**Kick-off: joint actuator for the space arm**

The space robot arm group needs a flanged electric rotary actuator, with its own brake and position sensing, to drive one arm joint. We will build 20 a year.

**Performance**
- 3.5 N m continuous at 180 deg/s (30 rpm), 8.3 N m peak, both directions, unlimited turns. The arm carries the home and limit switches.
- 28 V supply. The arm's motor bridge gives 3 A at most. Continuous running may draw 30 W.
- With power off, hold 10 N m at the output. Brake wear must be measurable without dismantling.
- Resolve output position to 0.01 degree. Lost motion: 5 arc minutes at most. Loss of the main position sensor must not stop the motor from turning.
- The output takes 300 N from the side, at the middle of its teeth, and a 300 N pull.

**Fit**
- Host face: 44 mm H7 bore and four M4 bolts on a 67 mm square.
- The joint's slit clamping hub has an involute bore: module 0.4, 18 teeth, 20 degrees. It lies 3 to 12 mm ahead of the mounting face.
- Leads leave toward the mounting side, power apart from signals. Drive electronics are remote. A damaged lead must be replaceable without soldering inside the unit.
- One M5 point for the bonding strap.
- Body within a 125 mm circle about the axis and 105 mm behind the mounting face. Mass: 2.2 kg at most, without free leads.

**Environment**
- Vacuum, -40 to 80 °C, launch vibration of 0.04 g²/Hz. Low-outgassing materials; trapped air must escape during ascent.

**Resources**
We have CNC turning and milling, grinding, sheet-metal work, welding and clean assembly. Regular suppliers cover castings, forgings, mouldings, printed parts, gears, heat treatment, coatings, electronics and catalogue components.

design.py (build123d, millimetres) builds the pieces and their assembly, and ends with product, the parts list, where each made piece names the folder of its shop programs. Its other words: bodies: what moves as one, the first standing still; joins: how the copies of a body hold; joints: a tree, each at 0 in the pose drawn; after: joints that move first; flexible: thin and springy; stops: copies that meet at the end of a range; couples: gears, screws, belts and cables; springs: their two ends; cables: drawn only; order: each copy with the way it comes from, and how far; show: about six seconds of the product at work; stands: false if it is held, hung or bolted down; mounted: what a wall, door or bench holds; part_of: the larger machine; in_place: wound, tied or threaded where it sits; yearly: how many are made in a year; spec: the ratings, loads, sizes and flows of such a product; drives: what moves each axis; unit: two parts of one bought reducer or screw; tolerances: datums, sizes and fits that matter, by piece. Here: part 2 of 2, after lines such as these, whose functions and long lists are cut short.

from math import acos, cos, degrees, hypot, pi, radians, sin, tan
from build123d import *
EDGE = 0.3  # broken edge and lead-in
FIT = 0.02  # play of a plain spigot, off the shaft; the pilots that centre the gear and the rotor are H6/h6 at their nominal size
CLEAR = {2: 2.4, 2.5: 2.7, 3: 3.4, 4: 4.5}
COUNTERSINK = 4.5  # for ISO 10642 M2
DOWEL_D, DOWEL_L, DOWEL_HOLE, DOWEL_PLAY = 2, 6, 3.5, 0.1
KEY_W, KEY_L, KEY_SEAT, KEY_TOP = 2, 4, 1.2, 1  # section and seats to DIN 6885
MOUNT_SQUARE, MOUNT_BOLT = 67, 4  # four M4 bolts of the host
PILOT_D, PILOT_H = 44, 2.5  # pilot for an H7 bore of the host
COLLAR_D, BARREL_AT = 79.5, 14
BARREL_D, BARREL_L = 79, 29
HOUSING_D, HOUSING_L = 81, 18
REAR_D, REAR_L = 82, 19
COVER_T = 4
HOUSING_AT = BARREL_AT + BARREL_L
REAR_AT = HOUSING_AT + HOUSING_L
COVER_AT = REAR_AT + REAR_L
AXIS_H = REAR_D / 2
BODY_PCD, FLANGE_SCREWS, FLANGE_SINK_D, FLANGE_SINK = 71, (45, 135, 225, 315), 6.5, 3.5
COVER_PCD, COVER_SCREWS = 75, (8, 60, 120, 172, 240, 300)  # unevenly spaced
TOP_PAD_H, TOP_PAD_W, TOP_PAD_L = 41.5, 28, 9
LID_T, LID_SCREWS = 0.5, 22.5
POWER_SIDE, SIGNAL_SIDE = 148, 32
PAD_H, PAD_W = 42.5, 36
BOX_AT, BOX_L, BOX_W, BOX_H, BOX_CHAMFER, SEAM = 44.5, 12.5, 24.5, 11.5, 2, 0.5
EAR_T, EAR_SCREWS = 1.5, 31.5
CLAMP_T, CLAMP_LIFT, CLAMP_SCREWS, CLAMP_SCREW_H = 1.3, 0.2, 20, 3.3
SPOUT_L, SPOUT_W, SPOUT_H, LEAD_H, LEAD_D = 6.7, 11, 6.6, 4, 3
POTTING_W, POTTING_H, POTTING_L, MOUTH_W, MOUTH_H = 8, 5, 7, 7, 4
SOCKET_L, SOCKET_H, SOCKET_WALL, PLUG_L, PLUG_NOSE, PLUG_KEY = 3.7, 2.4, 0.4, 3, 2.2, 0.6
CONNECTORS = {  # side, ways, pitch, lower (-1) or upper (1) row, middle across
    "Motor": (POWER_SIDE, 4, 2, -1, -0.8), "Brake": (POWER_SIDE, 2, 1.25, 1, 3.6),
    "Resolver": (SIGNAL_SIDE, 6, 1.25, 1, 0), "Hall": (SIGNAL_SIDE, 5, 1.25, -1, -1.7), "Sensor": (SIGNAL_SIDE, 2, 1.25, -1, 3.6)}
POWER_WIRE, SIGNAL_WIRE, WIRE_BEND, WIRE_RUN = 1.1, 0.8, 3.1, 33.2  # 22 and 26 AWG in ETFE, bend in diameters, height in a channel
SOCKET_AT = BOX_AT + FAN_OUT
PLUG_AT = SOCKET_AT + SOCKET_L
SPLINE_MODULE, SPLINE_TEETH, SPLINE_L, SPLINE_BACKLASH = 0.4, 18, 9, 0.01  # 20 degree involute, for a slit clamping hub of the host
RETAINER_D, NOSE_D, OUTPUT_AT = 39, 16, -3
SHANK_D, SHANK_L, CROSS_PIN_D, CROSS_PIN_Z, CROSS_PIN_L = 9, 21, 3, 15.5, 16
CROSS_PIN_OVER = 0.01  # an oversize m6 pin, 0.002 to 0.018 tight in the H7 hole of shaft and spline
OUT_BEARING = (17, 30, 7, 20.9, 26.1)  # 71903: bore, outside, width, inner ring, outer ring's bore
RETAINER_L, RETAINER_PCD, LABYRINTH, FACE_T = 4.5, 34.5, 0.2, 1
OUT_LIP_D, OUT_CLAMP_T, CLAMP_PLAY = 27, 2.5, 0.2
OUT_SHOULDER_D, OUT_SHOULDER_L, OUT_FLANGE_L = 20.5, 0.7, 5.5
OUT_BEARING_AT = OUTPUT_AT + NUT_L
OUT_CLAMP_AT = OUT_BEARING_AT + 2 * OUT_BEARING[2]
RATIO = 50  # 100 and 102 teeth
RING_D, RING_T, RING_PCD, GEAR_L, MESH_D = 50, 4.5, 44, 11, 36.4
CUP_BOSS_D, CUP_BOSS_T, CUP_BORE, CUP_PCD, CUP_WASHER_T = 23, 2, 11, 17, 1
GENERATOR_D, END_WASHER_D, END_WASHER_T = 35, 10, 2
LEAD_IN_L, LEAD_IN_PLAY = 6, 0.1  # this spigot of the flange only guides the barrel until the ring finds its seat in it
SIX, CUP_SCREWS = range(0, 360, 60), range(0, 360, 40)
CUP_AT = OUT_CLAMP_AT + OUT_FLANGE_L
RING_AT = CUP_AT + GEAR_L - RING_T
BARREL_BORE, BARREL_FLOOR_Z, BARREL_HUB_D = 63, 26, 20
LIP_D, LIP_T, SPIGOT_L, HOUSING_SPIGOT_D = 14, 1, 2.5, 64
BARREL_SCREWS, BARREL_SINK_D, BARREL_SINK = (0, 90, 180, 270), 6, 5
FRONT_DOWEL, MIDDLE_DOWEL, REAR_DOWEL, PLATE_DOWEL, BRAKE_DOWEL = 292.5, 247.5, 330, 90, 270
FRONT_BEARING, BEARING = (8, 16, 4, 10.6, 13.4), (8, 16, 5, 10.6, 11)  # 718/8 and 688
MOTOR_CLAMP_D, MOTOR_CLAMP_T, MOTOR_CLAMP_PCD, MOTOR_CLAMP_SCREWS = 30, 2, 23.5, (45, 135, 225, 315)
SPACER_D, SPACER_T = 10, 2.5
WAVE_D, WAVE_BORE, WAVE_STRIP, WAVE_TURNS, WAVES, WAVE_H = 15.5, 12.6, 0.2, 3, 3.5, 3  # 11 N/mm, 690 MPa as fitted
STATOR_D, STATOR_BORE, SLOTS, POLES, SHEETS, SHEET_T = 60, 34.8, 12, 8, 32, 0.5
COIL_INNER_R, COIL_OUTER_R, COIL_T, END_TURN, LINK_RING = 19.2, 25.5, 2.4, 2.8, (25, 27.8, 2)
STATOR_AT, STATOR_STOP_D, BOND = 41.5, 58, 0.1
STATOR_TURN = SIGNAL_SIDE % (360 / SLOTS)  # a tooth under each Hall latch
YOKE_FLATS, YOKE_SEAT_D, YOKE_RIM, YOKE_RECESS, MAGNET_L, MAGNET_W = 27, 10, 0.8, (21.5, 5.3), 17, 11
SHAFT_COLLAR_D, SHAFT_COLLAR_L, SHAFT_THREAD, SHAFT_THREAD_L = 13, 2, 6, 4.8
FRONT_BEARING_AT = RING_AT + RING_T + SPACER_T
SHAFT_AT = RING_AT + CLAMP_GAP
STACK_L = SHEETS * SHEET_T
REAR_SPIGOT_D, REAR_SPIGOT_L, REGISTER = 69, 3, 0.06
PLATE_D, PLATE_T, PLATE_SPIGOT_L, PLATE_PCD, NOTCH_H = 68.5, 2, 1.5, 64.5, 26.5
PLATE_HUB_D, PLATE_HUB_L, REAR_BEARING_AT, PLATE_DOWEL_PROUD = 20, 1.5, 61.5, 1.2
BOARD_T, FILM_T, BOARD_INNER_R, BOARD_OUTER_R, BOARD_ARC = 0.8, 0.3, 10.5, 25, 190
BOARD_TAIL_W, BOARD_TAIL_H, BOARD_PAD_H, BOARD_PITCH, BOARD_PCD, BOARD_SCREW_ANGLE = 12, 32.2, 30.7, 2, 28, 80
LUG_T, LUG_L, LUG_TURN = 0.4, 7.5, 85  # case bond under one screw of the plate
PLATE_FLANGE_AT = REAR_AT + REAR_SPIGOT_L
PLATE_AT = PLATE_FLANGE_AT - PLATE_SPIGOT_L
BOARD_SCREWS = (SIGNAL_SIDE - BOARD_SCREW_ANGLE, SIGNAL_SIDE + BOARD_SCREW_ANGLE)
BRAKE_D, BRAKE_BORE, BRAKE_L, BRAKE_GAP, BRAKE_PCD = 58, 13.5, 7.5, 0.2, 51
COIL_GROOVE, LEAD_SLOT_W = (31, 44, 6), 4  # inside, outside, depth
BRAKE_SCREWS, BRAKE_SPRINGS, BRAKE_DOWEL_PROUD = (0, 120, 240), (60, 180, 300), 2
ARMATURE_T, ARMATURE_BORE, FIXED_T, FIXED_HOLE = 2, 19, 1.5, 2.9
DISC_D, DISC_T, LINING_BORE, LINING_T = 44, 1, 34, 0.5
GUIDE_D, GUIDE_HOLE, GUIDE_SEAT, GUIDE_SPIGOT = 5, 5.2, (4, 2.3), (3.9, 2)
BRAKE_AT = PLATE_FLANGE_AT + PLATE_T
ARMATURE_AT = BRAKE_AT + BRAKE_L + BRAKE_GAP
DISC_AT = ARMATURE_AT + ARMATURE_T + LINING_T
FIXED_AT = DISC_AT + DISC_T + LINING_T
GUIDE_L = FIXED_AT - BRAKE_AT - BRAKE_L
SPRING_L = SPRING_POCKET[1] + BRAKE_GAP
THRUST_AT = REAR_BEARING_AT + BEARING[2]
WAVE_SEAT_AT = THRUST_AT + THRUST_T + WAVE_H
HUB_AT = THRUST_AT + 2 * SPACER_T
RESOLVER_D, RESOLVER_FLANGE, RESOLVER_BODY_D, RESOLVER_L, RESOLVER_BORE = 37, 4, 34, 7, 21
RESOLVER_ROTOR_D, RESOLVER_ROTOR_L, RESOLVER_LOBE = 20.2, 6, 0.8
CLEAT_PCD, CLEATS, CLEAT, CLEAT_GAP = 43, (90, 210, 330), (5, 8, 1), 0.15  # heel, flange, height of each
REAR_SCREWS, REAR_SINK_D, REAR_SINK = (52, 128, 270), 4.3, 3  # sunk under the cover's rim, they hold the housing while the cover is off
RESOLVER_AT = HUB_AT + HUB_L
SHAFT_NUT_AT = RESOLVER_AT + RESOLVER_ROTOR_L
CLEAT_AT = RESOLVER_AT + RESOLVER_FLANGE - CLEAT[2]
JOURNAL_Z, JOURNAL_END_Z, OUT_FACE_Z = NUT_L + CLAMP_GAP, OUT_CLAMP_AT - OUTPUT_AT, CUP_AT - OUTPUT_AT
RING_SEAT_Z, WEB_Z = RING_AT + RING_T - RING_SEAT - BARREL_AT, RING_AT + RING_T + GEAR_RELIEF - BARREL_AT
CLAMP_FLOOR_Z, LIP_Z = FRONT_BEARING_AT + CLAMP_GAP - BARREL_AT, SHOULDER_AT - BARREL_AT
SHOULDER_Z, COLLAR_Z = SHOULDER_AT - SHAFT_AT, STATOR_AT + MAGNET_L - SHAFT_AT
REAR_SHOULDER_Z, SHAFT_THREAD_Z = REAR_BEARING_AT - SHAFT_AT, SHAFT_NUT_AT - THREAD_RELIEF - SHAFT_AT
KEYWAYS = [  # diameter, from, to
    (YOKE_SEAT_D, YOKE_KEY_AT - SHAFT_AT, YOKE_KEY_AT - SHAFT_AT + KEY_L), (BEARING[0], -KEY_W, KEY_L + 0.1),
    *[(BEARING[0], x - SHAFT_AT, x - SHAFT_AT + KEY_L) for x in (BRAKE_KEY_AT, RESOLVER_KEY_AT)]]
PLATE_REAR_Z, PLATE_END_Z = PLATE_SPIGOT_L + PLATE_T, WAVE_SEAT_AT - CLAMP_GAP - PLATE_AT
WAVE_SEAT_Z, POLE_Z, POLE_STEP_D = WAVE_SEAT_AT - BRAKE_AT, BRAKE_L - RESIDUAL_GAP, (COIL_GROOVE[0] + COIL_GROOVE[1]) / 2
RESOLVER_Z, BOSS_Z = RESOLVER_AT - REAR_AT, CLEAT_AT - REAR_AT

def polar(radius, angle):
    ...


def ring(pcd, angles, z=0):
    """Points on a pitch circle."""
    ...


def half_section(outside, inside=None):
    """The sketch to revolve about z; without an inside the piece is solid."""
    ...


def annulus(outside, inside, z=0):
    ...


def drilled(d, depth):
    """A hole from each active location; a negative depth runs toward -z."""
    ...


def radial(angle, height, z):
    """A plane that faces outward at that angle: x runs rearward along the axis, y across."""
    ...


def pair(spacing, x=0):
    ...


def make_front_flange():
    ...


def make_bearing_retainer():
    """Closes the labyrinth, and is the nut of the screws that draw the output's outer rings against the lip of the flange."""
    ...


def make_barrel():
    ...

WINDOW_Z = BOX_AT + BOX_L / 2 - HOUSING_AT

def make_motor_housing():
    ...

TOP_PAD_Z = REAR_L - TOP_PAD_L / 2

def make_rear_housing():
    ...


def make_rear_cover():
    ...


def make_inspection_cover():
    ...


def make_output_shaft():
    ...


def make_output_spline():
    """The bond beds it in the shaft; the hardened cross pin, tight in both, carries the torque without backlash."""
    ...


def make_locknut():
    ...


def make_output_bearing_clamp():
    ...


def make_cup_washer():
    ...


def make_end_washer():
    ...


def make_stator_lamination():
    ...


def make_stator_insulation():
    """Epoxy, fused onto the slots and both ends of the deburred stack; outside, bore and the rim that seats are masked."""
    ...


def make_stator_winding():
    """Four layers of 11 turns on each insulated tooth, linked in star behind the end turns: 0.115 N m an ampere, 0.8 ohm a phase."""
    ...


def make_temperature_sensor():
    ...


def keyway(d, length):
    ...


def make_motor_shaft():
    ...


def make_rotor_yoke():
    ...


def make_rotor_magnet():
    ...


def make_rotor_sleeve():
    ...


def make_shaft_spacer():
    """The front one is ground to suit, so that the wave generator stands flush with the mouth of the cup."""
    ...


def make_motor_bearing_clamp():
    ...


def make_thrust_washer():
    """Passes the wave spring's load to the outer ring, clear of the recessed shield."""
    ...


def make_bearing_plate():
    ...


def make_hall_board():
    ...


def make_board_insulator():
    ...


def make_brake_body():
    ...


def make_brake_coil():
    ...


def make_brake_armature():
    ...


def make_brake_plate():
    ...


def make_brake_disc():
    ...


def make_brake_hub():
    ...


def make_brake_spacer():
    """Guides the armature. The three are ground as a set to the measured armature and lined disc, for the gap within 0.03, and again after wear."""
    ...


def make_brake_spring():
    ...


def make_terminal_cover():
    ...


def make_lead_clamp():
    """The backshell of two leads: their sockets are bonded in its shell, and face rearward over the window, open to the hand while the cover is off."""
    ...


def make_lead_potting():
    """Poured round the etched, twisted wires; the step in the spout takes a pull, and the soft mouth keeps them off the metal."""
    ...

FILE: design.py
# ---- Bought parts
def make_rod(d, length, chamfered=0.2):
    with BuildPart() as part:
        revolve(half_section([(d, 0, chamfered), (d, length, chamfered)]), Axis.Z)
    return part.part


def make_ring(outside, inside, width):
    with BuildPart() as part:
        extrude(annulus(outside, inside), amount=width)
    return part.part


def make_outer_ring(bearing):
    _, outside, width, _, inside = bearing
    with BuildPart() as part:
        revolve(half_section([(outside, 0, EDGE), (outside, width, EDGE)], [(inside, 0), (inside, width)]), Axis.Z)
    return part.part


def make_angular_outer_ring(bearing):
    """Balls and cage are drawn as one band inside the outer ring"""
    _, outside, width, inner_ring, inside = bearing
    band = [(inside, 0.2 * width), (inner_ring + 0.4, 0.2 * width), (inner_ring + 0.4, 0.8 * width), (inside, 0.8 * width)]
    with BuildPart() as part:
        revolve(half_section([(outside, 0, 0.2), (outside, width, 0.2)], [(inside, 0), *band, (inside, width)]), Axis.Z)
    return part.part


def make_screw(d, length, button=False):
    """ISO 4762, or ISO 7380 with a button head."""
    head, key = {2: (3.8, 1.5), 2.5: (4.7, 1.5), 3: (5.5, 2.5)}[d]
    height = 1.4 if button else d
    crown = [(head, 0.2), (head - 0.4, 0.6), (2.2, height)] if button else [(head, height, d / 10)]
    with BuildPart() as part:
        revolve(half_section([(d, -length, 0.12 * d), (d, 0), (head, 0), *crown]), Axis.Z)
        with BuildSketch(Plane.XY.offset(height)):
            RegularPolygon(key / 2, 6, major_radius=False)
        extrude(amount=-0.55 * height, mode=Mode.SUBTRACT)
    return part.part


def make_countersunk_screw(length):
    """ISO 10642 M2."""
    with BuildPart() as part:
        revolve(half_section([(2, -length, 0.2), (2, 1 - COUNTERSINK / 2), (COUNTERSINK, 0)]), Axis.Z)
        with BuildSketch():
            RegularPolygon(1.3 / 2, 6, major_radius=False)
        extrude(amount=-0.75, mode=Mode.SUBTRACT)
    return part.part


def keyed_outline(name, x, grip=0):
    """The mouth of a socket, with one corner cut off as its key."""
    _, ways, pitch, *_ = CONNECTORS[name]
    with BuildSketch(Plane.YZ.offset(x)) as sketch:
        Rectangle(ways * pitch + grip, SOCKET_H - 2 * SOCKET_WALL + grip)
        chamfer(sketch.vertices().group_by(Axis.Y)[-1].sort_by(Axis.X)[-1], PLUG_KEY)
    return sketch.sketch


def make_socket(name):  # without its contacts, as is the plug
    _, ways, pitch, *_ = CONNECTORS[name]
    with BuildPart() as part:
        Box(SOCKET_L, ways * pitch + 2 * SOCKET_WALL, SOCKET_H, align=(Align.MIN, Align.CENTER, Align.CENTER))
        extrude(keyed_outline(name, SOCKET_L), amount=-PLUG_NOSE - EDGE, mode=Mode.SUBTRACT)
    return part.part


def make_plug(name):
    _, ways, pitch, *_ = CONNECTORS[name]
    with BuildPart() as part:
        Box(PLUG_L, ways * pitch + SOCKET_WALL, SOCKET_H - SOCKET_WALL, align=(Align.MIN, Align.CENTER, Align.CENTER))
        extrude(keyed_outline(name, 0, FIT), amount=-PLUG_NOSE)
    return part.part


def make_shaft_nut():
    """ISO 4035 M6 x 0.5."""
    with BuildPart() as part:
        with BuildSketch():
            RegularPolygon(5, 6, major_radius=False)
        extrude(amount=3)
        revolve(half_section([(11.6, 0, 0.7), (11.6, 3, 0.7)], [(SHAFT_THREAD, 0), (SHAFT_THREAD, 3)]), Axis.Z, mode=Mode.INTERSECT)
    return part.part


def make_key():
    with BuildPart() as part:
        with BuildSketch():
            SlotOverall(KEY_L, KEY_W)
        extrude(amount=KEY_W)
    return part.part


def make_wave_spring():
    """Crest to crest, drawn 0.1 into each of its seats, as it presses."""
    high = WAVE_H + 0.2

    def height(angle):
        low, top = (min(max(high * (angle / 360 + half) / WAVE_TURNS, 0), high) for half in (-0.5, 0.5))
        return low + (top - WAVE_STRIP - FIT - low) * (1 - cos(radians(WAVES * angle))) / 2 - 0.1

    rims = [Edge.make_spline([Vector(*polar(d / 2, a), height(a)) for a in range(0, 360 * WAVE_TURNS + 1, 10)]) for d in (WAVE_D, WAVE_BORE)]
    with BuildPart() as part:
        add(Solid.extrude(Face.make_surface_from_curves(*rims), (0, 0, WAVE_STRIP)))
    return part.part


def make_circular_spline():
    with BuildPart() as part:
        revolve(half_section([(RING_D, 0, EDGE), (RING_D, RING_T, EDGE)], [(MESH_D + 0.1, 0), (MESH_D + 0.1, RING_T)]), Axis.Z)
        with Locations(ring(RING_PCD, SIX)):
            drilled(CLEAR[3], RING_T)
    return part.part


def make_flexspline():  # round and without its teeth, as are the ring and the generator
    cup, bore, teeth = GENERATOR_D + 0.7, GENERATOR_D + 0.1, GEAR_L - RING_T
    outside = [(CUP_BOSS_D, 0), (CUP_BOSS_D, CUP_BOSS_T - 0.8), (cup, CUP_BOSS_T - 0.8, 0.5), (cup, teeth), (MESH_D, teeth), (MESH_D, GEAR_L)]
    inside = [(CUP_BORE, 0, EDGE), (CUP_BORE, CUP_BOSS_T), (CUP_BOSS_D, CUP_BOSS_T), (CUP_BOSS_D, CUP_BOSS_T - 0.4), (bore, CUP_BOSS_T - 0.4, 0.4), (bore, GEAR_L)]
    with BuildPart() as part:
        revolve(half_section(outside, inside), Axis.Z)
        with Locations(ring(CUP_PCD, CUP_SCREWS)):
            drilled(CLEAR[3], CUP_BOSS_T)
    return part.part


def make_wave_generator():
    with BuildPart() as part:
        revolve(half_section([(GENERATOR_D, 0.5, EDGE), (GENERATOR_D, RING_T, EDGE)], [(BEARING[0], 0.5), (BEARING[0], RING_T)]), Axis.Z)
        extrude(annulus(END_WASHER_D + 1, BEARING[0]), amount=0.5)
        for z in (0.5, RING_T - 0.8):
            extrude(annulus(GENERATOR_D - 2, GENERATOR_D - 7, z), amount=0.8, mode=Mode.SUBTRACT)  # cage of the wave bearing
        keyway(BEARING[0], RING_T)
    return part.part


def make_resolver_stator():
    outside = [(RESOLVER_D - FIT, 0, EDGE), (RESOLVER_D - FIT, RESOLVER_FLANGE), (RESOLVER_BODY_D, RESOLVER_FLANGE), (RESOLVER_BODY_D, RESOLVER_L, EDGE)]
    with BuildPart() as part:
        revolve(half_section(outside, [(RESOLVER_BORE, 0), (RESOLVER_BORE, RESOLVER_L)]), Axis.Z)
        with PolarLocations(RESOLVER_BORE / 2 + 2.5, 10):
            drilled(3.5, RESOLVER_L)
            with Locations((-2, 0)):
                Box(2, 1, 2 * RESOLVER_L, mode=Mode.SUBTRACT)
    return part.part


def make_resolver_rotor():
    with BuildPart() as part:
        with BuildSketch():
            with BuildLine():
                Spline([polar((RESOLVER_ROTOR_D - RESOLVER_LOBE * (1 - cos(radians(POLES / 2 * a)))) / 2, a) for a in range(0, 360, 15)], periodic=True)
            make_face()
            Circle(BEARING[0] / 2, mode=Mode.SUBTRACT)
        extrude(amount=RESOLVER_ROTOR_L)
        keyway(BEARING[0], RESOLVER_ROTOR_L)
    return part.part


def make_resolver_cleat():
    """The heel is shorter than the step that it stands beside, so that the flange grips the resolver."""
    heel, flange, step = CLEAT
    with BuildPart() as part:
        revolve(half_section([(heel, CLEAT_GAP), (heel, step), (flange, step), (flange, 2 * step)], [(2.2, CLEAT_GAP), (2.2, 2 * step)]), Axis.Z)
    return part.part


def make_bond_lug():
    with BuildPart() as part:
        with BuildSketch():
            Circle(2.1)
            Rectangle(LUG_L, 2, align=(Align.MIN, Align.CENTER))
            Circle(1.1, mode=Mode.SUBTRACT)
        extrude(amount=LUG_T)
    return part.part


# ---- Places
AXIS = Plane((0, 0, AXIS_H), x_dir=(0, 1, 0), z_dir=(1, 0, 0)).location
SIDES = (POWER_SIDE, SIGNAL_SIDE)
WINDOW_AT = HOUSING_AT + WINDOW_Z
SENSOR_ANGLE, SENSOR_AT = SIGNAL_SIDE - 12, STATOR_AT + STACK_L + END_TURN - 1.1


def at(station, turn=0):
    return AXIS * Location((0, 0, station), (0, 0, turn))


def around(pcd, angles, station, from_front=False):
    """Places on a pitch circle; a screw put in from the front is turned over."""
    return [AXIS * Location(point, (180 * from_front, 0, 0)) for point in ring(pcd, angles, station)]


def on_pad(angle, height, station, across=0):
    return AXIS * radial(angle, height, station).location * Pos(0, across)


def outward(angle):
    return [0, *polar(1, angle)]


def wire(angle, d, corners):
    """A fixed wire through (station, across, height) corners in the frame of a pad, bent at three diameters."""
    points = [on_pad(angle, height, station, across).position for station, across, height in corners]
    ways = [(b - a).normalized() for a, b in zip(points, points[1:])]
    through = [(points[0], ways[0])]
    for point, before, after in zip(points[1:], ways, ways[1:]):
        cut = WIRE_BEND * d * tan(radians(before.get_angle(after)) / 2)
        through += [(point - before * cut, before), (point + after * cut, after)]
    return cable(d, through + [(points[-1], ways[-1])])


def cable(d, through):
    return {"d": d, "finish": "white plastic", "through": [["frame", [round(v, 2) for v in point], [round(v, 3) for v in way]] for point, way in through]}


def row_height(name):
    return PAD_H + LEAD_H + CONNECTORS[name][3] * (POTTING_H - BOND - SOCKET_H) / 2


def in_shell(name, station):
    side, *_, across = CONNECTORS[name]
    return on_pad(side, row_height(name), station, across)


def from_plug(name, way, d, downward, onward, behind=0):
    """From one way of a plug down through the window, by (across, height) corners, and on."""
    side, ways, pitch, _, middle = CONNECTORS[name]
    across, riser = middle + (way - (ways - 1) / 2) * pitch, PLUG_AT + PLUG_L + WIRE_BEND * d + 0.05 + behind
    start = [(PLUG_AT + PLUG_L, across, row_height(name)), (riser, across, row_height(name)), (riser, across, PAD_H - 1.5)]
    return wire(side, d, start + [(riser, *corner) for corner in downward] + onward)


def lead(angle, side, free):
    points = [on_pad(angle, PAD_H + LEAD_H, x, side * LEAD_D / 2).position for x in (SOCKET_AT, BOX_AT - CLAMP_T - SPOUT_L)]
    points += [Vector(point) for point in free]
    ways = [Vector(FRONT)] * 2 + [after - before for before, after in zip(points[1:], points[3:] + points[-1:])]
    ways = [Vector(way.X, way.Y, way.Z if point.Z > LEAD_D else 0).normalized() for point, way in zip(points, ways)]
    return cable(LEAD_D, list(zip(points, ways)))  # its wires are drawn as one round cable


def copies(piece, count):
    return [f"{piece}-{k + 1}" for k in range(count)]


def put(pieces, way, travel):
    return {"put": [pieces] if isinstance(pieces, str) else pieces, "from": way, "travel": travel}


if __name__ == "__main__":
    m2x4, m2x5, m2x6, m2x20 = (make_screw(2, length) for length in (4, 5, 6, 20))
    m3x6, m3x10, m3x16, m3x30 = (make_screw(3, length) for length in (6, 10, 16, 30))
    brake_screw, sunk_screw, dowel, key = make_screw(2.5, 16, button=True), make_countersunk_screw(5), make_rod(DOWEL_D, DOWEL_L), make_key()
    out_inner, out_outer = make_ring(OUT_BEARING[3], OUT_BEARING[0], OUT_BEARING[2]), make_angular_outer_ring(OUT_BEARING)
    front_inner, front_outer = make_ring(FRONT_BEARING[3], FRONT_BEARING[0], FRONT_BEARING[2]), make_angular_outer_ring(FRONT_BEARING)
    lamination, magnet, shaft_spacer = make_stator_lamination(), make_rotor_magnet(), make_shaft_spacer()
    brake_spacer, brake_spring, lining, cleat = make_brake_spacer(), make_brake_spring(), make_ring(DISC_D, LINING_BORE, LINING_T), make_resolver_cleat()
    terminal_cover, lead_clamp, potting = make_terminal_cover(), make_lead_clamp(), make_lead_potting()
    out_bearings = (OUT_BEARING_AT, OUT_BEARING_AT + OUT_BEARING[2])
    front_bearings = (FRONT_BEARING_AT, FRONT_BEARING_AT + FRONT_BEARING[2])
    board_place = at(PLATE_AT - FILM_T, SIGNAL_SIDE) * Rot(180, 0, 0)
    dowel_proud = DOWEL_L / 2
    lug_screw = SIX.index(180)

    assembly = Compound(children=[
        at(0) * make_front_flange(),  # Front flange-1
        at(-PILOT_H) * make_bearing_retainer(),  # Bearing retainer-1
        at(BARREL_AT) * make_barrel(),  # Barrel-1
        at(HOUSING_AT) * make_motor_housing(),  # Motor housing-1
        at(REAR_AT) * make_rear_housing(),  # Rear housing-1
        at(COVER_AT) * make_rear_cover(),  # Rear cover-1
        on_pad(90, TOP_PAD_H, REAR_AT + TOP_PAD_Z) * make_inspection_cover(),  # Inspection cover-1
        *[place * m3x16 for place in around(BODY_PCD, FLANGE_SCREWS, FLANGE_SINK, True)],  # Flange screw
        *[place * m3x30 for place in around(BODY_PCD, BARREL_SCREWS, BARREL_AT + BARREL_SINK, True)],  # Barrel screw
        *[place * m3x30 for place in around(COVER_PCD, COVER_SCREWS, COVER_AT + COVER_T)],  # Cover screw
        *[place * m2x20 for place in around(COVER_PCD, REAR_SCREWS, COVER_AT - REAR_SINK)],  # Rear housing screw
        *[place * m2x20 for place in around(RETAINER_PCD, SIX, OUT_CLAMP_AT + OUT_CLAMP_T)],  # Retainer screw
        *[on_pad(90, TOP_PAD_H + LID_T, REAR_AT + TOP_PAD_Z, y) * m2x4 for _, y in pair(LID_SCREWS)],  # Inspection screw
        around(BODY_PCD, [FRONT_DOWEL], BARREL_AT - dowel_proud)[0] * dowel,  # Dowel-1
        around(BODY_PCD, [MIDDLE_DOWEL], HOUSING_AT - dowel_proud)[0] * dowel,  # Dowel-2
        around(COVER_PCD, [REAR_DOWEL], REAR_AT - dowel_proud)[0] * dowel,  # Dowel-3
        around(PLATE_PCD, [PLATE_DOWEL], PLATE_FLANGE_AT + PLATE_DOWEL_PROUD - DOWEL_L)[0] * dowel,  # Dowel-4
        around(BRAKE_PCD, [BRAKE_DOWEL], BRAKE_AT - BRAKE_DOWEL_PROUD)[0] * dowel,  # Dowel-5
        at(OUTPUT_AT) * make_output_shaft(),  # Output shaft-1
        at(OUTPUT_AT - SPLINE_L) * make_output_spline(),  # Output spline-1
        on_pad(90, -CROSS_PIN_L / 2, OUTPUT_AT + CROSS_PIN_Z) * make_rod(CROSS_PIN_D + CROSS_PIN_OVER, CROSS_PIN_L),  # Cross pin-1
        at(OUTPUT_AT) * make_locknut(),  # Locknut-1
        *[at(station) * out_inner for station in out_bearings],  # Output bearing inner ring
        *[at(station) * out_outer for station in out_bearings],  # Output bearing outer ring
        at(OUT_CLAMP_AT) * make_output_bearing_clamp(),  # Output bearing clamp-1
        at(CUP_AT) * make_flexspline(),  # Flexspline-1
        at(CUP_AT + CUP_BOSS_T) * make_cup_washer(),  # Cup washer-1
        *[place * m3x6 for place in around(CUP_PCD, CUP_SCREWS, CUP_AT + CUP_BOSS_T + CUP_WASHER_T)],  # Cup screw
        at(RING_AT) * make_circular_spline(),  # Circular spline-1
        *[place * m3x10 for place in around(RING_PCD, SIX, RING_AT + RING_T)],  # Gear ring screw
        at(RING_AT) * make_wave_generator(),  # Wave generator-1
        at(RING_AT - END_WASHER_T) * make_end_washer(),  # End washer-1
        at(RING_AT - END_WASHER_T) * Rot(180, 0, 0) * m3x6,  # End screw-1
        *[at(STATOR_AT + k * SHEET_T, STATOR_TURN) * lamination for k in range(SHEETS)],  # Stator lamination
        at(STATOR_AT, STATOR_TURN) * make_stator_insulation(),  # Stator insulation-1
        at(STATOR_AT, STATOR_TURN) * make_stator_winding(),  # Stator winding-1
        on_pad(SENSOR_ANGLE, LINK_RING[1], SENSOR_AT) * make_temperature_sensor(),  # Temperature sensor-1
        at(SHAFT_AT) * make_motor_shaft(),  # Motor shaft-1
        at(STATOR_AT - YOKE_RIM) * make_rotor_yoke(),  # Rotor yoke-1
        *[at(STATOR_AT, k * 360 / POLES) * magnet for k in range(POLES)],  # Rotor magnet
        at(STATOR_AT) * make_rotor_sleeve(),  # Rotor sleeve-1
        *[at(station) * front_inner for station in front_bearings],  # Front motor bearing inner ring
        *[at(station) * front_outer for station in front_bearings],  # Front motor bearing outer ring
        at(FRONT_BEARING_AT - MOTOR_CLAMP_T) * make_motor_bearing_clamp(),  # Motor bearing clamp-1
        *[place * sunk_screw for place in around(MOTOR_CLAMP_PCD, MOTOR_CLAMP_SCREWS, FRONT_BEARING_AT - MOTOR_CLAMP_T, True)],  # Bearing clamp screw
        at(REAR_BEARING_AT) * make_ring(BEARING[3], BEARING[0], BEARING[2]),  # Rear motor bearing inner ring-1
        at(REAR_BEARING_AT) * make_outer_ring(BEARING),  # Rear motor bearing outer ring-1
        *[at(station - SPACER_T) * shaft_spacer for station in (FRONT_BEARING_AT, HUB_AT - SPACER_T, HUB_AT)],  # Shaft spacer
        *[on_pad(0, d / 2 - KEY_SEAT, SHAFT_AT + end - KEY_L / 2) * key for d, _, end in KEYWAYS],  # Key
        at(PLATE_AT) * make_bearing_plate(),  # Bearing plate-1
        at(WAVE_SEAT_AT - WAVE_H) * make_wave_spring(),  # Motor wave spring-1
        at(THRUST_AT) * make_thrust_washer(),  # Thrust washer-1
        *[place * Pos(0, 0, LUG_T * (k == lug_screw)) * m2x6 for k, place in enumerate(around(PLATE_PCD, SIX, BRAKE_AT))],  # Plate screw
        around(PLATE_PCD, SIX, BRAKE_AT)[lug_screw] * Rot(0, 0, LUG_TURN) * make_bond_lug(),  # Bond lug-1
        board_place * Pos(0, 0, -FILM_T) * make_board_insulator(),  # Board insulator-1
        board_place * make_hall_board(),  # Hall board-1
        *[place * m2x4 for place in around(BOARD_PCD, BOARD_SCREWS, PLATE_AT - FILM_T - BOARD_T, True)],  # Board screw
        at(BRAKE_AT) * make_brake_body(),  # Brake body-1
        at(BRAKE_AT + BRAKE_L - COIL_GROOVE[2]) * make_brake_coil(),  # Brake coil-1
        *[place * brake_spring for place in around(BRAKE_PCD, BRAKE_SPRINGS, ARMATURE_AT - SPRING_L)],  # Brake spring
        *[place * brake_spacer for place in around(BRAKE_PCD, BRAKE_SCREWS, BRAKE_AT + BRAKE_L)],  # Brake spacer
        at(ARMATURE_AT) * make_brake_armature(),  # Brake armature-1
        at(DISC_AT) * make_brake_disc(),  # Brake disc-1
        *[at(station) * lining for station in (DISC_AT - LINING_T, DISC_AT + DISC_T)],  # Brake lining
        at(FIXED_AT) * make_brake_plate(),  # Brake plate-1
        *[place * brake_screw for place in around(BRAKE_PCD, BRAKE_SCREWS, FIXED_AT + FIXED_T)],  # Brake screw
        at(HUB_AT) * make_brake_hub(),  # Brake hub-1
        at(RESOLVER_AT) * make_resolver_stator(),  # Resolver stator-1
        at(RESOLVER_AT) * make_resolver_rotor(),  # Resolver rotor-1
        at(SHAFT_NUT_AT) * make_shaft_nut(),  # Shaft nut-1
        *[place * cleat for place in around(CLEAT_PCD, CLEATS, CLEAT_AT)],  # Resolver cleat
        *[place * m2x6 for place in around(CLEAT_PCD, CLEATS, CLEAT_AT + 2 * CLEAT[2])],  # Cleat screw
        in_shell("Motor", SOCKET_AT) * make_socket("Motor"),  # Motor socket-1
        in_shell("Motor", PLUG_AT) * make_plug("Motor"),  # Motor plug-1
        in_shell("Brake", SOCKET_AT) * make_socket("Brake"),  # Brake socket-1
        in_shell("Brake", PLUG_AT) * make_plug("Brake"),  # Brake plug-1
        in_shell("Resolver", SOCKET_AT) * make_socket("Resolver"),  # Resolver socket-1
        in_shell("Resolver", PLUG_AT) * make_plug("Resolver"),  # Resolver plug-1
        in_shell("Hall", SOCKET_AT) * make_socket("Hall"),  # Hall socket-1
        in_shell("Hall", PLUG_AT) * make_plug("Hall"),  # Hall plug-1
        in_shell("Sensor", SOCKET_AT) * make_socket("Sensor"),  # Sensor socket-1
        in_shell("Sensor", PLUG_AT) * make_plug("Sensor"),  # Sensor plug-1
        *[on_pad(side, PAD_H, BOX_AT) * terminal_cover for side in SIDES],  # Terminal cover
        *[on_pad(side, PAD_H + EAR_T, WINDOW_AT, y) * m2x5 for side in SIDES for _, y in pair(EAR_SCREWS)],  # Terminal screw
        *[on_pad(side, PAD_H, BOX_AT) * lead_clamp for side in SIDES],  # Lead clamp
        *[on_pad(side, PAD_H, BOX_AT) * potting for side in SIDES],  # Lead potting
        *[on_pad(side, PAD_H + CLAMP_SCREW_H, BOX_AT - CLAMP_T, y) * Rot(0, -90, 0) * m2x5 for side in SIDES for _, y in pair(CLAMP_SCREWS)],  # Clamp screw
    ])

FRONT, BACK, UP = [-1, 0, 0], [1, 0, 0], [0, 0, 1]
CENTRE = [0, 0, AXIS_H]
TITANIUM = "titanium grade 2"
ALUMINIUM, STAINLESS, MAGNETIC = "aluminium 6061-T6", "stainless steel 303", "stainless steel 430"
MARTENSITIC = "stainless steel 420"  # grows with heat as the 440C bearing rings do
GREY = "#8f8789 aluminium"
GEAR_SET = "strain wave gear set, size 14, 50:1, short cup, stainless, teeth and wave bearing in PFPE vacuum grease"
OUTPUT_PAIR = "angular contact ball bearing 71903, 17 x 30 x 7, 25 degrees, P4, 440C, PFPE grease, matched back to back (DB) with 100 N preload"
MOTOR_PAIR = "angular contact ball bearing 718/8, 8 x 16 x 4, 25 degrees, P4, 440C, PFPE grease, matched face to face (DF) with 45 N preload"
REAR_BEARING = "deep groove ball bearing 688, 8 x 16 x 5, P4, 440C, shields, PFPE grease, radial play 0.013 to 0.020 (MC5)"
RESOLVER = "frameless resolver, size 15, variable reluctance 4X, 7 V 10 kHz, 12 bit"
LAMINATIONS, MAGNETS = copies("Stator lamination", SHEETS), copies("Rotor magnet", POLES)


def made(material, folder, finish=None):
    return {"folder": folder, "material": material, "finish": finish or material}


def screw(size):
    return {"bought": size, "finish": "stainless steel"}


def connector(name, half):
    _, ways, pitch, *_ = CONNECTORS[name]
    amperes = 5 if pitch == 2 else 2
    return {"bought": f"keyed friction-lock strip connector {half}, {ways} ways at {pitch} mm, {amperes} A, gold-plated", "material": "PPS-GF40", "finish": "black plastic", "grams": round(0.03 * ways * pitch, 2)}


def rings(bearing, k=1):
    return [f"{bearing} bearing inner ring-{k}", f"{bearing} bearing outer ring-{k}"]


def seats(face, fits=(), true=(), faces=()):
    """The face that a round piece seats on, as (diameter, z); fits as (diameter, z, band), of which the true ones are ground in one setting;
    close faces as (diameter, z, plus or minus). The first fit is datum B."""
    rounds = [(*fit, 0.01) for fit in true] + [(*fit, 0.025) for fit in fits]
    features = [{"at": [0, -d / 2, z], "size": band, "position": position, "ra": 0.8} for d, z, band, position in rounds]
    features += [{"at": [0, -d / 2, z], "place": band} for d, z, band in faces]
    return {"general": "ISO 2768-mK", "datums": [[0, -face[0] / 2, face[1]], *[[0, -d / 2, z] for d, z, *_ in rounds[:1]]], "features": features}


product = {
    "name": "Flanged rotary robot joint actuator for vacuum service",
    "yearly": 20,
    "part_of": "space robot arm",
    "stands": False,
    "mounted": ["Front flange-1"],
    "pieces": {
        "Front flange": made(TITANIUM, "front_flange", "#b4b4b8 polished titanium"),
        "Bearing retainer": made(STAINLESS, "bearing_retainer", "polished stainless steel"),
        "Barrel": made(TITANIUM, "barrel", "#c8c8cc polished titanium"),
        "Motor housing": made(ALUMINIUM, "motor_housing", GREY),
        "Rear housing": made(ALUMINIUM, "rear_housing", GREY),
        "Rear cover": made(ALUMINIUM, "rear_cover", GREY),
        "Inspection cover": made("stainless steel 304", "inspection_cover", "blackened steel"),
        "Output shaft": made(MARTENSITIC, "output_shaft", "blackened steel"),
        "Output spline": made(MARTENSITIC, "output_spline", "blackened steel"),
        "Locknut": made(STAINLESS, "locknut", "blackened steel"),
        "Output bearing clamp": made(MARTENSITIC, "output_bearing_clamp"),
        "Motor bearing clamp": made(MARTENSITIC, "motor_bearing_clamp"),
        "Cup washer": made("stainless steel 304", "cup_washer"),
        "End washer": made(STAINLESS, "end_washer"),
        "Stator lamination": made("electrical steel M400-50A", "stator_lamination"),
        "Motor shaft": made(MARTENSITIC, "motor_shaft"),
        "Rotor yoke": made(MAGNETIC, "rotor_yoke"),
        "Rotor sleeve": made("stainless steel 304", "rotor_sleeve"),
        "Shaft spacer": made(STAINLESS, "shaft_spacer"),
        "Thrust washer": made("stainless steel 304", "thrust_washer"),
        "Bearing plate": made(MARTENSITIC, "bearing_plate"),
        "Hall board": made("FR4", "hall_board", "green plastic"),
        "Board insulator": made("PET", "board_insulator", "#c8801e plastic"),
        "Brake body": made(MAGNETIC, "brake_body"),
        "Brake armature": made(MAGNETIC, "brake_armature", "nickel"),
        "Brake plate": made("stainless steel 304", "brake_plate"),
        "Brake disc": made("stainless steel 304", "brake_disc"),
        "Brake hub": made(STAINLESS, "brake_hub"),
        "Brake spacer": made(STAINLESS, "brake_spacer"),
        "Brake spring": made("stainless steel 304", "brake_spring"),
        "Terminal cover": made(ALUMINIUM, "terminal_cover", "#a8a2a8 aluminium"),
        "Lead clamp": made(ALUMINIUM, "lead_clamp", "aluminium"),
        # Gear set and resolver are ordered with a keyed bore of 8, the brake coil, the linings and the magnets to size.
        "Flexspline": {"bought": GEAR_SET, "material": "stainless steel", "grams": 12},
        "Circular spline": {"bought": GEAR_SET, "material": "stainless steel", "grams": 30},
        "Wave generator": {"bought": GEAR_SET, "material": "stainless steel", "grams": 22},
        "Resolver stator": {"bought": RESOLVER, "material": "steel", "grams": 28},
        "Resolver rotor": {"bought": RESOLVER, "material": "steel", "grams": 11},
        "Stator winding": {"bought": "polyimide-enamelled copper wire 0.5 mm, three-phase motor winding, 28 V 1.5 A", "material": "copper", "finish": "copper", "grams": 58},
        "Stator insulation": {"bought": "insulating epoxy resin, class H coating powder, 0.2 thick, tested at 500 V", "material": "epoxy resin", "finish": "#2f7d4f plastic", "grams": 2},
        "Brake coil": {"bought": "potted magnet coil 28 V, 2.6 W holding, 49 ohm, 43.8 x 31.2 x 5.5, for a 0.25 N m brake", "material": "copper", "finish": "copper", "grams": 24},
        "Brake lining": {"bought": "friction lining ring 44 x 34 x 0.5, polyimide-bonded, low-outgassing, friction 0.3 to 0.4 in air and vacuum", "material": "polyimide", "finish": "#6b4226 plastic", "grams": 0.6},
        "Rotor magnet": {"bought": "samarium cobalt loaf magnet 11 x 17 x 2.9", "material": "steel", "finish": "#55565a steel", "grams": 4.1},
        "Temperature sensor": {"bought": "Pt1000 temperature sensor 2.3 x 2", "material": "ceramic", "finish": "white plastic", "grams": 0.02},
        "Output bearing inner ring": {"bought": OUTPUT_PAIR, "material": "stainless steel", "grams": 6},
        "Output bearing outer ring": {"bought": OUTPUT_PAIR, "material": "stainless steel", "grams": 11},
        "Front motor bearing inner ring": {"bought": MOTOR_PAIR, "material": "stainless steel", "grams": 1.1},
        "Front motor bearing outer ring": {"bought": MOTOR_PAIR, "material": "stainless steel", "grams": 2.1},
        # The rear bearing keeps 0.003 or more of its play on the k5 journal, and its seat gets a film of its grease; balls and cage are left out
        "Rear motor bearing inner ring": {"bought": REAR_BEARING, "material": "stainless steel"},

        "Rear motor bearing outer ring": {"bought": REAR_BEARING, "material": "stainless steel"},
        "Motor wave spring": {"bought": "crest-to-crest wave spring 15.5 x 12.6 x 0.2, 3 turns of 3.5 waves, 17-7 PH, 4.4 free, 15 N at 3 high", "material": "stainless spring steel", "flexible": True, "grams": 0.3},
        "Key": {"bought": "parallel key 2 x 2 x 4, round ends, DIN 6885 section", "material": "stainless steel", "grams": 0.1},
        "Resolver cleat": {"bought": "synchro mounting cleat 8 x 2, hole 2.2", "material": "stainless steel", "grams": 0.5},
        "Bond lug": {"bought": "solder lug M2, silver-plated copper", "material": "copper", "finish": "silver", "grams": 0.07},
        **{f"{name} {half}": connector(name, half) for name in CONNECTORS for half in ("socket", "plug")},
        "Lead potting": {"bought": "low-outgassing RTV silicone potting compound", "material": "silicone", "finish": "white rubber", "grams": 0.2},
        "Dowel": screw("ISO2338 2x6"),
        "Cross pin": {"bought": "hardened oversize dowel pin 3.01 m6 x 16, martensitic stainless (C1 of ISO 8734)", "material": "stainless steel", "grams": 0.9},
        # Screws are A4-80. All of them, the shaft nut and the locknut go in with low-outgassing thread lock
        "Shaft nut": screw("ISO4035 M6x0.5"),  # 2.5 N m with a ring spanner, against a key in the shaft's end
        "Flange screw": screw("ISO4762 M3x16"),
        "Barrel screw": screw("ISO4762 M3x30"),
        "Cover screw": screw("ISO4762 M3x30"),
        "Gear ring screw": screw("ISO4762 M3x10"),
        "Cup screw": screw("ISO4762 M3x6"),
        "End screw": screw("ISO4762 M3x6"),
        "Brake screw": screw("ISO7380 M2.5x16"),
        "Retainer screw": screw("ISO4762 M2x20"),  # 300 N each
        "Rear housing screw": screw("ISO4762 M2x20"),
        "Bearing clamp screw": screw("ISO10642 M2x5"),  # 0.1 N m, crosswise: 200 N each, as the clamp stands clear of the barrel
        "Plate screw": screw("ISO4762 M2x6"),
        "Cleat screw": screw("ISO4762 M2x6"),
        "Terminal screw": screw("ISO4762 M2x5"),
        "Clamp screw": screw("ISO4762 M2x5"),
        "Board screw": screw("ISO4762 M2x4"),
        "Inspection screw": screw("ISO4762 M2x4"),
    },
    "bodies": {
        "frame": ["Front flange-1"],
        "output": ["Output shaft-1", "Output spline-1", "Cross pin-1", "Locknut-1", *copies("Output bearing inner ring", 2),
                   "Flexspline-1", "Cup washer-1", *copies("Cup screw", len(CUP_SCREWS))],
        # The brake disc also floats along the square of its hub, within the gap
        "rotor": ["Motor shaft-1", "Rotor yoke-1", *MAGNETS, "Rotor sleeve-1", *copies("Front motor bearing inner ring", 2), "Rear motor bearing inner ring-1",
                  *copies("Shaft spacer", 3), *copies("Key", len(KEYWAYS)), "Wave generator-1", "End washer-1", "End screw-1",
                  "Brake hub-1", "Brake disc-1", *copies("Brake lining", 2), "Resolver rotor-1", "Shaft nut-1"],
        "armature": ["Brake armature-1"],
    },
    "joins": [
        ["Output spline-1", "Output shaft-1", "glue"], ["Cross pin-1", "Output shaft-1", "press"], ["Cross pin-1", "Output spline-1", "press"],
        # Dowels (m6) and journals (js5, k5) are drawn at their nominal size; the dowels are captive, and nuts and the end screw clamp the rings
        *[[dowel, seat, "press"] for dowel, seat in zip(copies("Dowel", 5), ("Barrel-1", "Barrel-1", "Motor housing-1", "Motor housing-1", "Brake body-1"))],
        *[[inner, "Output shaft-1", "press"] for inner in copies("Output bearing inner ring", 2)],
        ["Rear motor bearing inner ring-1", "Motor shaft-1", "press"],
        *[[sheet, before, "glue"] for before, sheet in zip(LAMINATIONS, LAMINATIONS[1:])],
        *[[sheet, other, "glue"] for sheet in LAMINATIONS for other in ("Motor housing-1", "Stator insulation-1")],
        ["Stator winding-1", "Stator insulation-1", "glue"], ["Temperature sensor-1", "Stator winding-1", "glue"],
        ["Rotor yoke-1", "Motor shaft-1", "glue"],
        *[[pole, seat, "glue"] for pole in MAGNETS for seat in ("Rotor yoke-1", "Rotor sleeve-1")],
        ["Brake coil-1", "Brake body-1", "glue"], *[[lining, "Brake disc-1", "glue"] for lining in copies("Brake lining", 2)],
        *[[potting, clamp, "glue"] for potting, clamp in zip(copies("Lead potting", 2), copies("Lead clamp", 2))],
        *[[f"{name} socket-1", f"Lead clamp-{SIDES.index(side) + 1}", "glue"] for name, (side, *_) in CONNECTORS.items()],
        *[[f"{name} plug-1", f"{name} socket-1", "press"] for name in CONNECTORS],
    ],
    "joints": [
        {"name": "output", "type": "hinge", "on": "frame", "moves": "output", "at": CENTRE, "axis": BACK, "after": {"brake": -BRAKE_GAP}},
        {"name": "rotor", "type": "hinge", "on": "frame", "moves": "rotor", "at": [STATOR_AT, 0, AXIS_H], "axis": BACK},
        # The springs hold the brake shut; its coil pulls the armature forward before the motor turns.
        {"name": "brake", "type": "slide", "on": "frame", "moves": "armature", "at": [ARMATURE_AT, 0, AXIS_H], "axis": BACK, "range": [-BRAKE_GAP, 0]},
    ],
    "stops": [
        {"joint": "brake", "at": -BRAKE_GAP, "between": ["Brake armature-1", "Brake body-1"]},
        {"joint": "brake", "at": 0, "between": ["Brake armature-1", "Brake lining-1"]},
    ],
    "couples": [{"follows": "rotor", "drive": "output", "ratio": -RATIO, "between": ["Wave generator-1", "Flexspline-1"], "unit": True}],
    "springs": [
        {"copy": name, "from": ["frame", list(place.position)], "to": ["armature", list(place.position + Vector(SPRING_L, 0, 0))]}
        for name, place in zip(copies("Brake spring", 3), around(BRAKE_PCD, BRAKE_SPRINGS, ARMATURE_AT - SPRING_L))
    ],
    "drives": [{"joint": "output", "by": ["Stator winding-1", "Rotor yoke-1"], "rated": 3.5, "peak": 8.3, "speed": 180, "brake": True}],
    # The drive, with its fuse and current limit, stands in the host; its stop circuit cuts motor and brake together, so that the brake closes.
    # The arm's joint that this unit drives carries the home and limit switches; from there the resolver counts, and the brake keeps the place.
    # 28 V, 3 A peak, from the host's bridge: motor phases U, V, W (1.5 A rated) and the case bond, 22 AWG, by the first near lead and the motor plug (5 A).
    # 28 V, from the host's brake switch with its freewheel diode: 0.57 A for 0.2 s to release, then 40% duty (0.23 A) to hold;
    # 26 AWG, by the second near lead and the brake plug (2 A).
    # 7 V 10 kHz, 50 mA, from the host's resolver converter: excitation, sine and cosine pairs, 26 AWG, by the first far lead and the resolver plug.
    # 5 V, 20 mA, from the host's logic supply: Hall board (supply, ground, three outputs), by the second far lead and the Hall plug;
    # beside them the pair of the Pt1000 on the winding goes by the sensor plug to the host's temperature input.
    "cables": [
        from_plug("Motor", 0, POWER_WIRE, [(-5.5, WIRE_RUN)], [(REAR_AT + 1, -6, 31.5), (BRAKE_AT + 1, -6, 31.5), (BRAKE_AT + LUG_T + POWER_WIRE / 2, -12, 30)]),
        *[from_plug("Motor", k, POWER_WIRE, [(y, 36.5)], [(SENSOR_AT, y, 31.5), (SENSOR_AT, y, LINK_RING[1] - 0.2)]) for k, y in ((1, -2), (2, 0), (3, 2))],
        *[from_plug("Brake", k, SIGNAL_WIRE, [(y, WIRE_RUN)], [(REAR_AT, y, WIRE_RUN), (BRAKE_AT + 4.5, end, WIRE_RUN), (BRAKE_AT + 4.5, end, COIL_GROOVE[1] / 2 - BOND)])
          for k, y, end in ((0, 3.5, -1), (1, 5, 1))],
        *[from_plug("Resolver", k, SIGNAL_WIRE, [(k - 2.5, WIRE_RUN)], [
            (ARMATURE_AT - 4, k - 2.5, WIRE_RUN), (FIXED_AT - 2, k - 2.5, 30.4), (RESOLVER_AT + 5.2, k - 2.5, 30.4),
            (RESOLVER_AT + 5.2, k - 2.5, RESOLVER_BODY_D / 2 - 0.2)], behind=1) for k in range(6)],
        *[from_plug("Hall", k, SIGNAL_WIRE, [((k - 2) * BOARD_PITCH, BOARD_PAD_H)], [(PLATE_AT - FILM_T - BOARD_T, (k - 2) * BOARD_PITCH, BOARD_PAD_H)]) for k in range(5)],
        *[from_plug("Sensor", k, SIGNAL_WIRE, [(y, 36)], [(SENSOR_AT, y, 32), (SENSOR_AT, y, LINK_RING[1] + 0.5)]) for k, y in ((0, 5.4), (1, 6.5))],
        lead(POWER_SIDE, -1, [
            (24, -42.5, 60.5), (-5, -45.5, 49.5), (-25, -42, 38), (-48, -27, 26), (-73, 1, 16.5), (-125, 65, 4.5), (-140, 160, 1.5),
            (-80, 240, 1.5), (18, 235, 1.5), (56, 200, 1.5), (44, 133, 1.5), (0, 80, 1.5), (-60, 69, 1.5), (-100, 90, 1.5)]),
        lead(POWER_SIDE, 1, [
            (24, -41.5, 63.5), (-4, -43, 48), (-25, -42.5, 35), (-48, -27, 23), (-73, 1, 13.5), (-122, 67, 1.5), (-132, 150, 1.5),
            (-80, 215, 1.5), (2, 200, 1.5), (28, 140, 1.5), (-3, 84, 1.5), (-58, 73, 1.5), (-97, 93, 1.5)]),
        lead(SIGNAL_SIDE, -1, [
            (24, 42, 65), (4, 46, 56), (-23, 60, 50), (-50, 82, 42), (-100, 135, 15), (-75, 203, 1.5),
            (0, 196, 1.5), (20, 140, 1.5), (-8, 85, 1.5), (-56, 77, 1.5), (-94, 96, 1.5)]),
        lead(SIGNAL_SIDE, 1, [
            (24, 43.5, 62.5), (4, 48.5, 54), (-23, 60, 47), (-50, 82, 39), (-97, 135, 12), (-72, 198, 1.5),
            (-3, 190, 1.5), (16, 135, 1.5), (-10, 88, 1.5), (-54, 81, 1.5), (-91, 99, 1.5)]),
    ],
    "order": [
        {"group": "stator", "steps": [
            {"put": LAMINATIONS[:1]}, *[put(sheet, BACK, 10) for sheet in LAMINATIONS[1:]], {"put": ["Stator insulation-1"], "in_place": "poured"},
            {"put": ["Stator winding-1"], "in_place": "wound"}, put("Temperature sensor-1", outward(SENSOR_ANGLE), 10)]},
        {"group": "rotor", "steps": [
            {"put": ["Motor shaft-1"]}, put("Key-1", outward(0), 10), put("Rotor yoke-1", FRONT, 35),
            *[put(pole, BACK, 55) for pole in MAGNETS], put("Rotor sleeve-1", BACK, 55),
            put(rings("Rear motor"), BACK, 35), put("Shaft spacer-2", BACK, 30), put("Shaft spacer-3", BACK, 30), put(["Key-3", "Key-4"], outward(0), 20)]},
        {"group": "bearing plate", "steps": [
            {"put": ["Bearing plate-1"]}, put("Board insulator-1", FRONT, 10), put("Hall board-1", FRONT, 10), put(copies("Board screw", 2), FRONT, 10)]},
        {"group": "brake magnet", "steps": [{"put": ["Brake body-1"]}, put("Brake coil-1", BACK, 10), put("Dowel-5", FRONT, 8)]},
        # The lined disc is lapped flat after bonding.
        {"group": "brake disc", "steps": [{"put": ["Brake disc-1"]}, put("Brake lining-1", FRONT, 5), put("Brake lining-2", BACK, 5)]},
        # On the bench the leads are threaded through their clamp and soldered to the sockets, which are then bonded and potted.
        *[{"group": f"clamp {k + 1}", "steps": [
            {"put": [f"Lead clamp-{k + 1}"]}, *[put(f"{name} socket-1", BACK, 8) for name in CONNECTORS if CONNECTORS[name][0] == side],
            {"put": [f"Lead potting-{k + 1}"], "in_place": "poured"}]} for k, side in enumerate(SIDES)],
        # Once the spline is bonded in, its pin hole is ground to size through the reamed hole of the shaft.
        {"group": "output shaft", "steps": [
            {"put": ["Output shaft-1"]}, put("Output spline-1", FRONT, 25), put("Cross pin-1", UP, 25),
            put(rings("Output", 2), FRONT, 32), put(rings("Output", 1), FRONT, 25), put("Locknut-1", FRONT, 18)]},
        # Cup and ring are greased and meshed in the open, with the cup still round.
        {"group": "gear", "steps": [
            {"put": ["Front flange-1"]}, put("@output shaft", BACK, 46), put("Output bearing clamp-1", BACK, 18), put("Bearing retainer-1", FRONT, 18),
            put(copies("Retainer screw", 6), BACK, 35), put("Flexspline-1", BACK, 12), put("Cup washer-1", BACK, 12), put(copies("Cup screw", len(CUP_SCREWS)), BACK, 16),
            put("Circular spline-1", BACK, 10), put(copies("Gear ring screw", 6), BACK, 14)]},
        {"put": ["Barrel-1"]}, put("Dowel-1", FRONT, 8), put("Dowel-2", BACK, 8),
        put(rings("Front motor", 2), FRONT, 34), put(rings("Front motor", 1), FRONT, 30), put("Motor bearing clamp-1", FRONT, 26), put(copies("Bearing clamp screw", 4), FRONT, 30),
        put("Motor housing-1", BACK, 10), put(copies("Barrel screw", 4), FRONT, 38), put(["Dowel-3", "Dowel-4"], BACK, 10),
        # Stator, Hall board, brake and resolver come with their plugs on; each plug is led along its channel and up through the open window.
        put("@stator", BACK, 30), put("@rotor", BACK, 40), put("@bearing plate", BACK, 36), put("Bond lug-1", BACK, 30), put(copies("Plate screw", 6), BACK, 35),
        put("Shaft spacer-1", FRONT, 26), put("Key-2", FRONT, 24), put("Wave generator-1", FRONT, 26), put("End washer-1", FRONT, 22), put("End screw-1", FRONT, 26),
        # The greased generator enters the meshed gear last, while the rotor, with no brake yet, is turned slowly; an even torque over a turn shows a true mesh.
        put("@gear", FRONT, 30), put(copies("Flange screw", 4), FRONT, 35),
        # From here on the unit stands on its flange, and each piece drops into its seat.
        put("Thrust washer-1", BACK, 28), put("Motor wave spring-1", BACK, 28), put("@brake magnet", BACK, 32), put("Brake hub-1", BACK, 24),
        put(copies("Brake spring", 3), BACK, 28), put(copies("Brake spacer", 3), BACK, 24),
        put("Brake armature-1", BACK, 22), put("@brake disc", BACK, 20), put("Brake plate-1", BACK, 18), put(copies("Brake screw", 3), BACK, 32),
        put("Rear housing-1", BACK, 35), put(copies("Rear housing screw", 3), BACK, 38),
        put(["Resolver stator-1", "Resolver rotor-1"], BACK, 14), put("Shaft nut-1", BACK, 8), put(copies("Resolver cleat", 3), BACK, 10), put(copies("Cleat screw", 3), BACK, 14),
        put("Rear cover-1", BACK, 16), put(copies("Cover screw", 6), BACK, 45),
        put("Inspection cover-1", UP, 10), put(copies("Inspection screw", 2), UP, 12),
        # The plugs go into their sockets in the open, above the pad, and then the cover comes down over them.
        *[step for k, side in enumerate(SIDES) for step in (
            put(f"@clamp {k + 1}", outward(side), 15), *[put(f"{name} plug-1", BACK, 3) for name in CONNECTORS if CONNECTORS[name][0] == side],
            put(f"Terminal cover-{k + 1}", outward(side), 14), put(copies("Terminal screw", 4)[2 * k:2 * k + 2], outward(side), 18),
            put(copies("Clamp screw", 4)[2 * k:2 * k + 2], FRONT, 8))],
    ],
    "show": [
        {"move": {"brake": -BRAKE_GAP}, "seconds": 0.4}, {"move": {"output": 360}, "seconds": 3},
        {"move": {"output": 180}, "seconds": 1.5}, {"move": {"output": 0}, "seconds": 1.5}, {"move": {"brake": 0}, "seconds": 0.4},
    ],
    "tolerances": {
        "Front flange": seats((COLLAR_D - 2, BARREL_AT), [(PILOT_D - FIT, -1, "h6"), (RETAINER_D, 0, "H7"), (BARREL_BORE - LEAD_IN_PLAY, BARREL_AT + 2, "h8")],
                              true=[(OUT_BEARING[1], OUT_BEARING_AT + 5, "H6"), (RING_D, RING_AT + 1, "H6")],
                              faces=[(OUT_LIP_D + 1, OUT_BEARING_AT, 0.03), (RING_D - 1.5, RING_AT, 0.03)]),
        "Bearing retainer": seats((RETAINER_D - 2, RETAINER_L), [(RETAINER_D - FIT, RETAINER_L / 2, "h7")]),
        "Barrel": seats((BARREL_D - 1.5, 0), [(HOUSING_SPIGOT_D, BARREL_L - 1, "H6"), (BARREL_BORE, 3, "H8")],
                        true=[(RING_D, RING_SEAT_Z + 1, "H6"), (FRONT_BEARING[1], LIP_Z - 4, "H6")], faces=[(LIP_D + 1, LIP_Z, 0.03)]),
        "Motor housing": seats((BARREL_D, 0), [(HOUSING_SPIGOT_D, -1, "h6"), (STATOR_D, STACK_L / 2, "H6"), (REAR_SPIGOT_D - REGISTER, HOUSING_L + 1, "h6")]),
        "Bearing plate": seats((PLATE_D - 1, PLATE_SPIGOT_L), [(STATOR_D, 1, "h6"), (BEARING[1], 1, "H6"), (PLATE_HUB_D - FIT, PLATE_END_Z - 1, "h7")]),
        "Output shaft": seats((CUP_BOSS_D - 1.5, OUT_FACE_Z), true=[(OUT_BEARING[0], JOURNAL_Z + 1, "js5"), (CUP_BORE, OUT_FACE_Z + 1, "h5")],
                              faces=[(OUT_SHOULDER_D - 1.5, JOURNAL_END_Z, 0.03)]),
        # The rear journal is k5, +0.001 to +0.007
        "Motor shaft": seats((YOKE_SEAT_D - 1.3, SHOULDER_Z), true=[(BEARING[0], SHOULDER_Z - 2, "h5"), (BEARING[0], REAR_SHOULDER_Z + 2, [0, 0.007])]),
        "Brake body": seats((BRAKE_D - 2, BRAKE_L), [(PLATE_HUB_D, 1, "H7")], faces=[(ARMATURE_BORE, POLE_Z, 0.03)]),
        "Brake spacer": seats((GUIDE_D - 0.5, 0), faces=[(GUIDE_D - 1.5, GUIDE_L, 0.01)]),
        "Brake armature": seats((LINING_BORE, 0), faces=[(LINING_BORE, ARMATURE_T, 0.01)]),
        "Rear housing": seats((REAR_D - 2, 0), [(REAR_SPIGOT_D, 1, "H7"), (RESOLVER_D, RESOLVER_Z + 1, "H7")]),
        "together": [["Output shaft", "Output spline"]],
    },
    "spec": {
        "grams": 1800,
        "volts": 28, "watts": 30,
        "loads": [  # the peak torque, and the side load (5 N m of tilt) and pull that the spline may take
            {"joint": "output", "newton_metres": 8.3},
            *[{"on": "Output spline-1", "newtons": 300, "way": way, "at": [OUTPUT_AT - SPLINE_L / 2, 0, AXIS_H]} for way in ([0, 0, -1], FRONT)]],
        "celsius": [-40, 80], "g2_per_hz": 0.04,
        "mates": [["Front flange-1", f"holes {MOUNT_SQUARE}"]],
    },
}
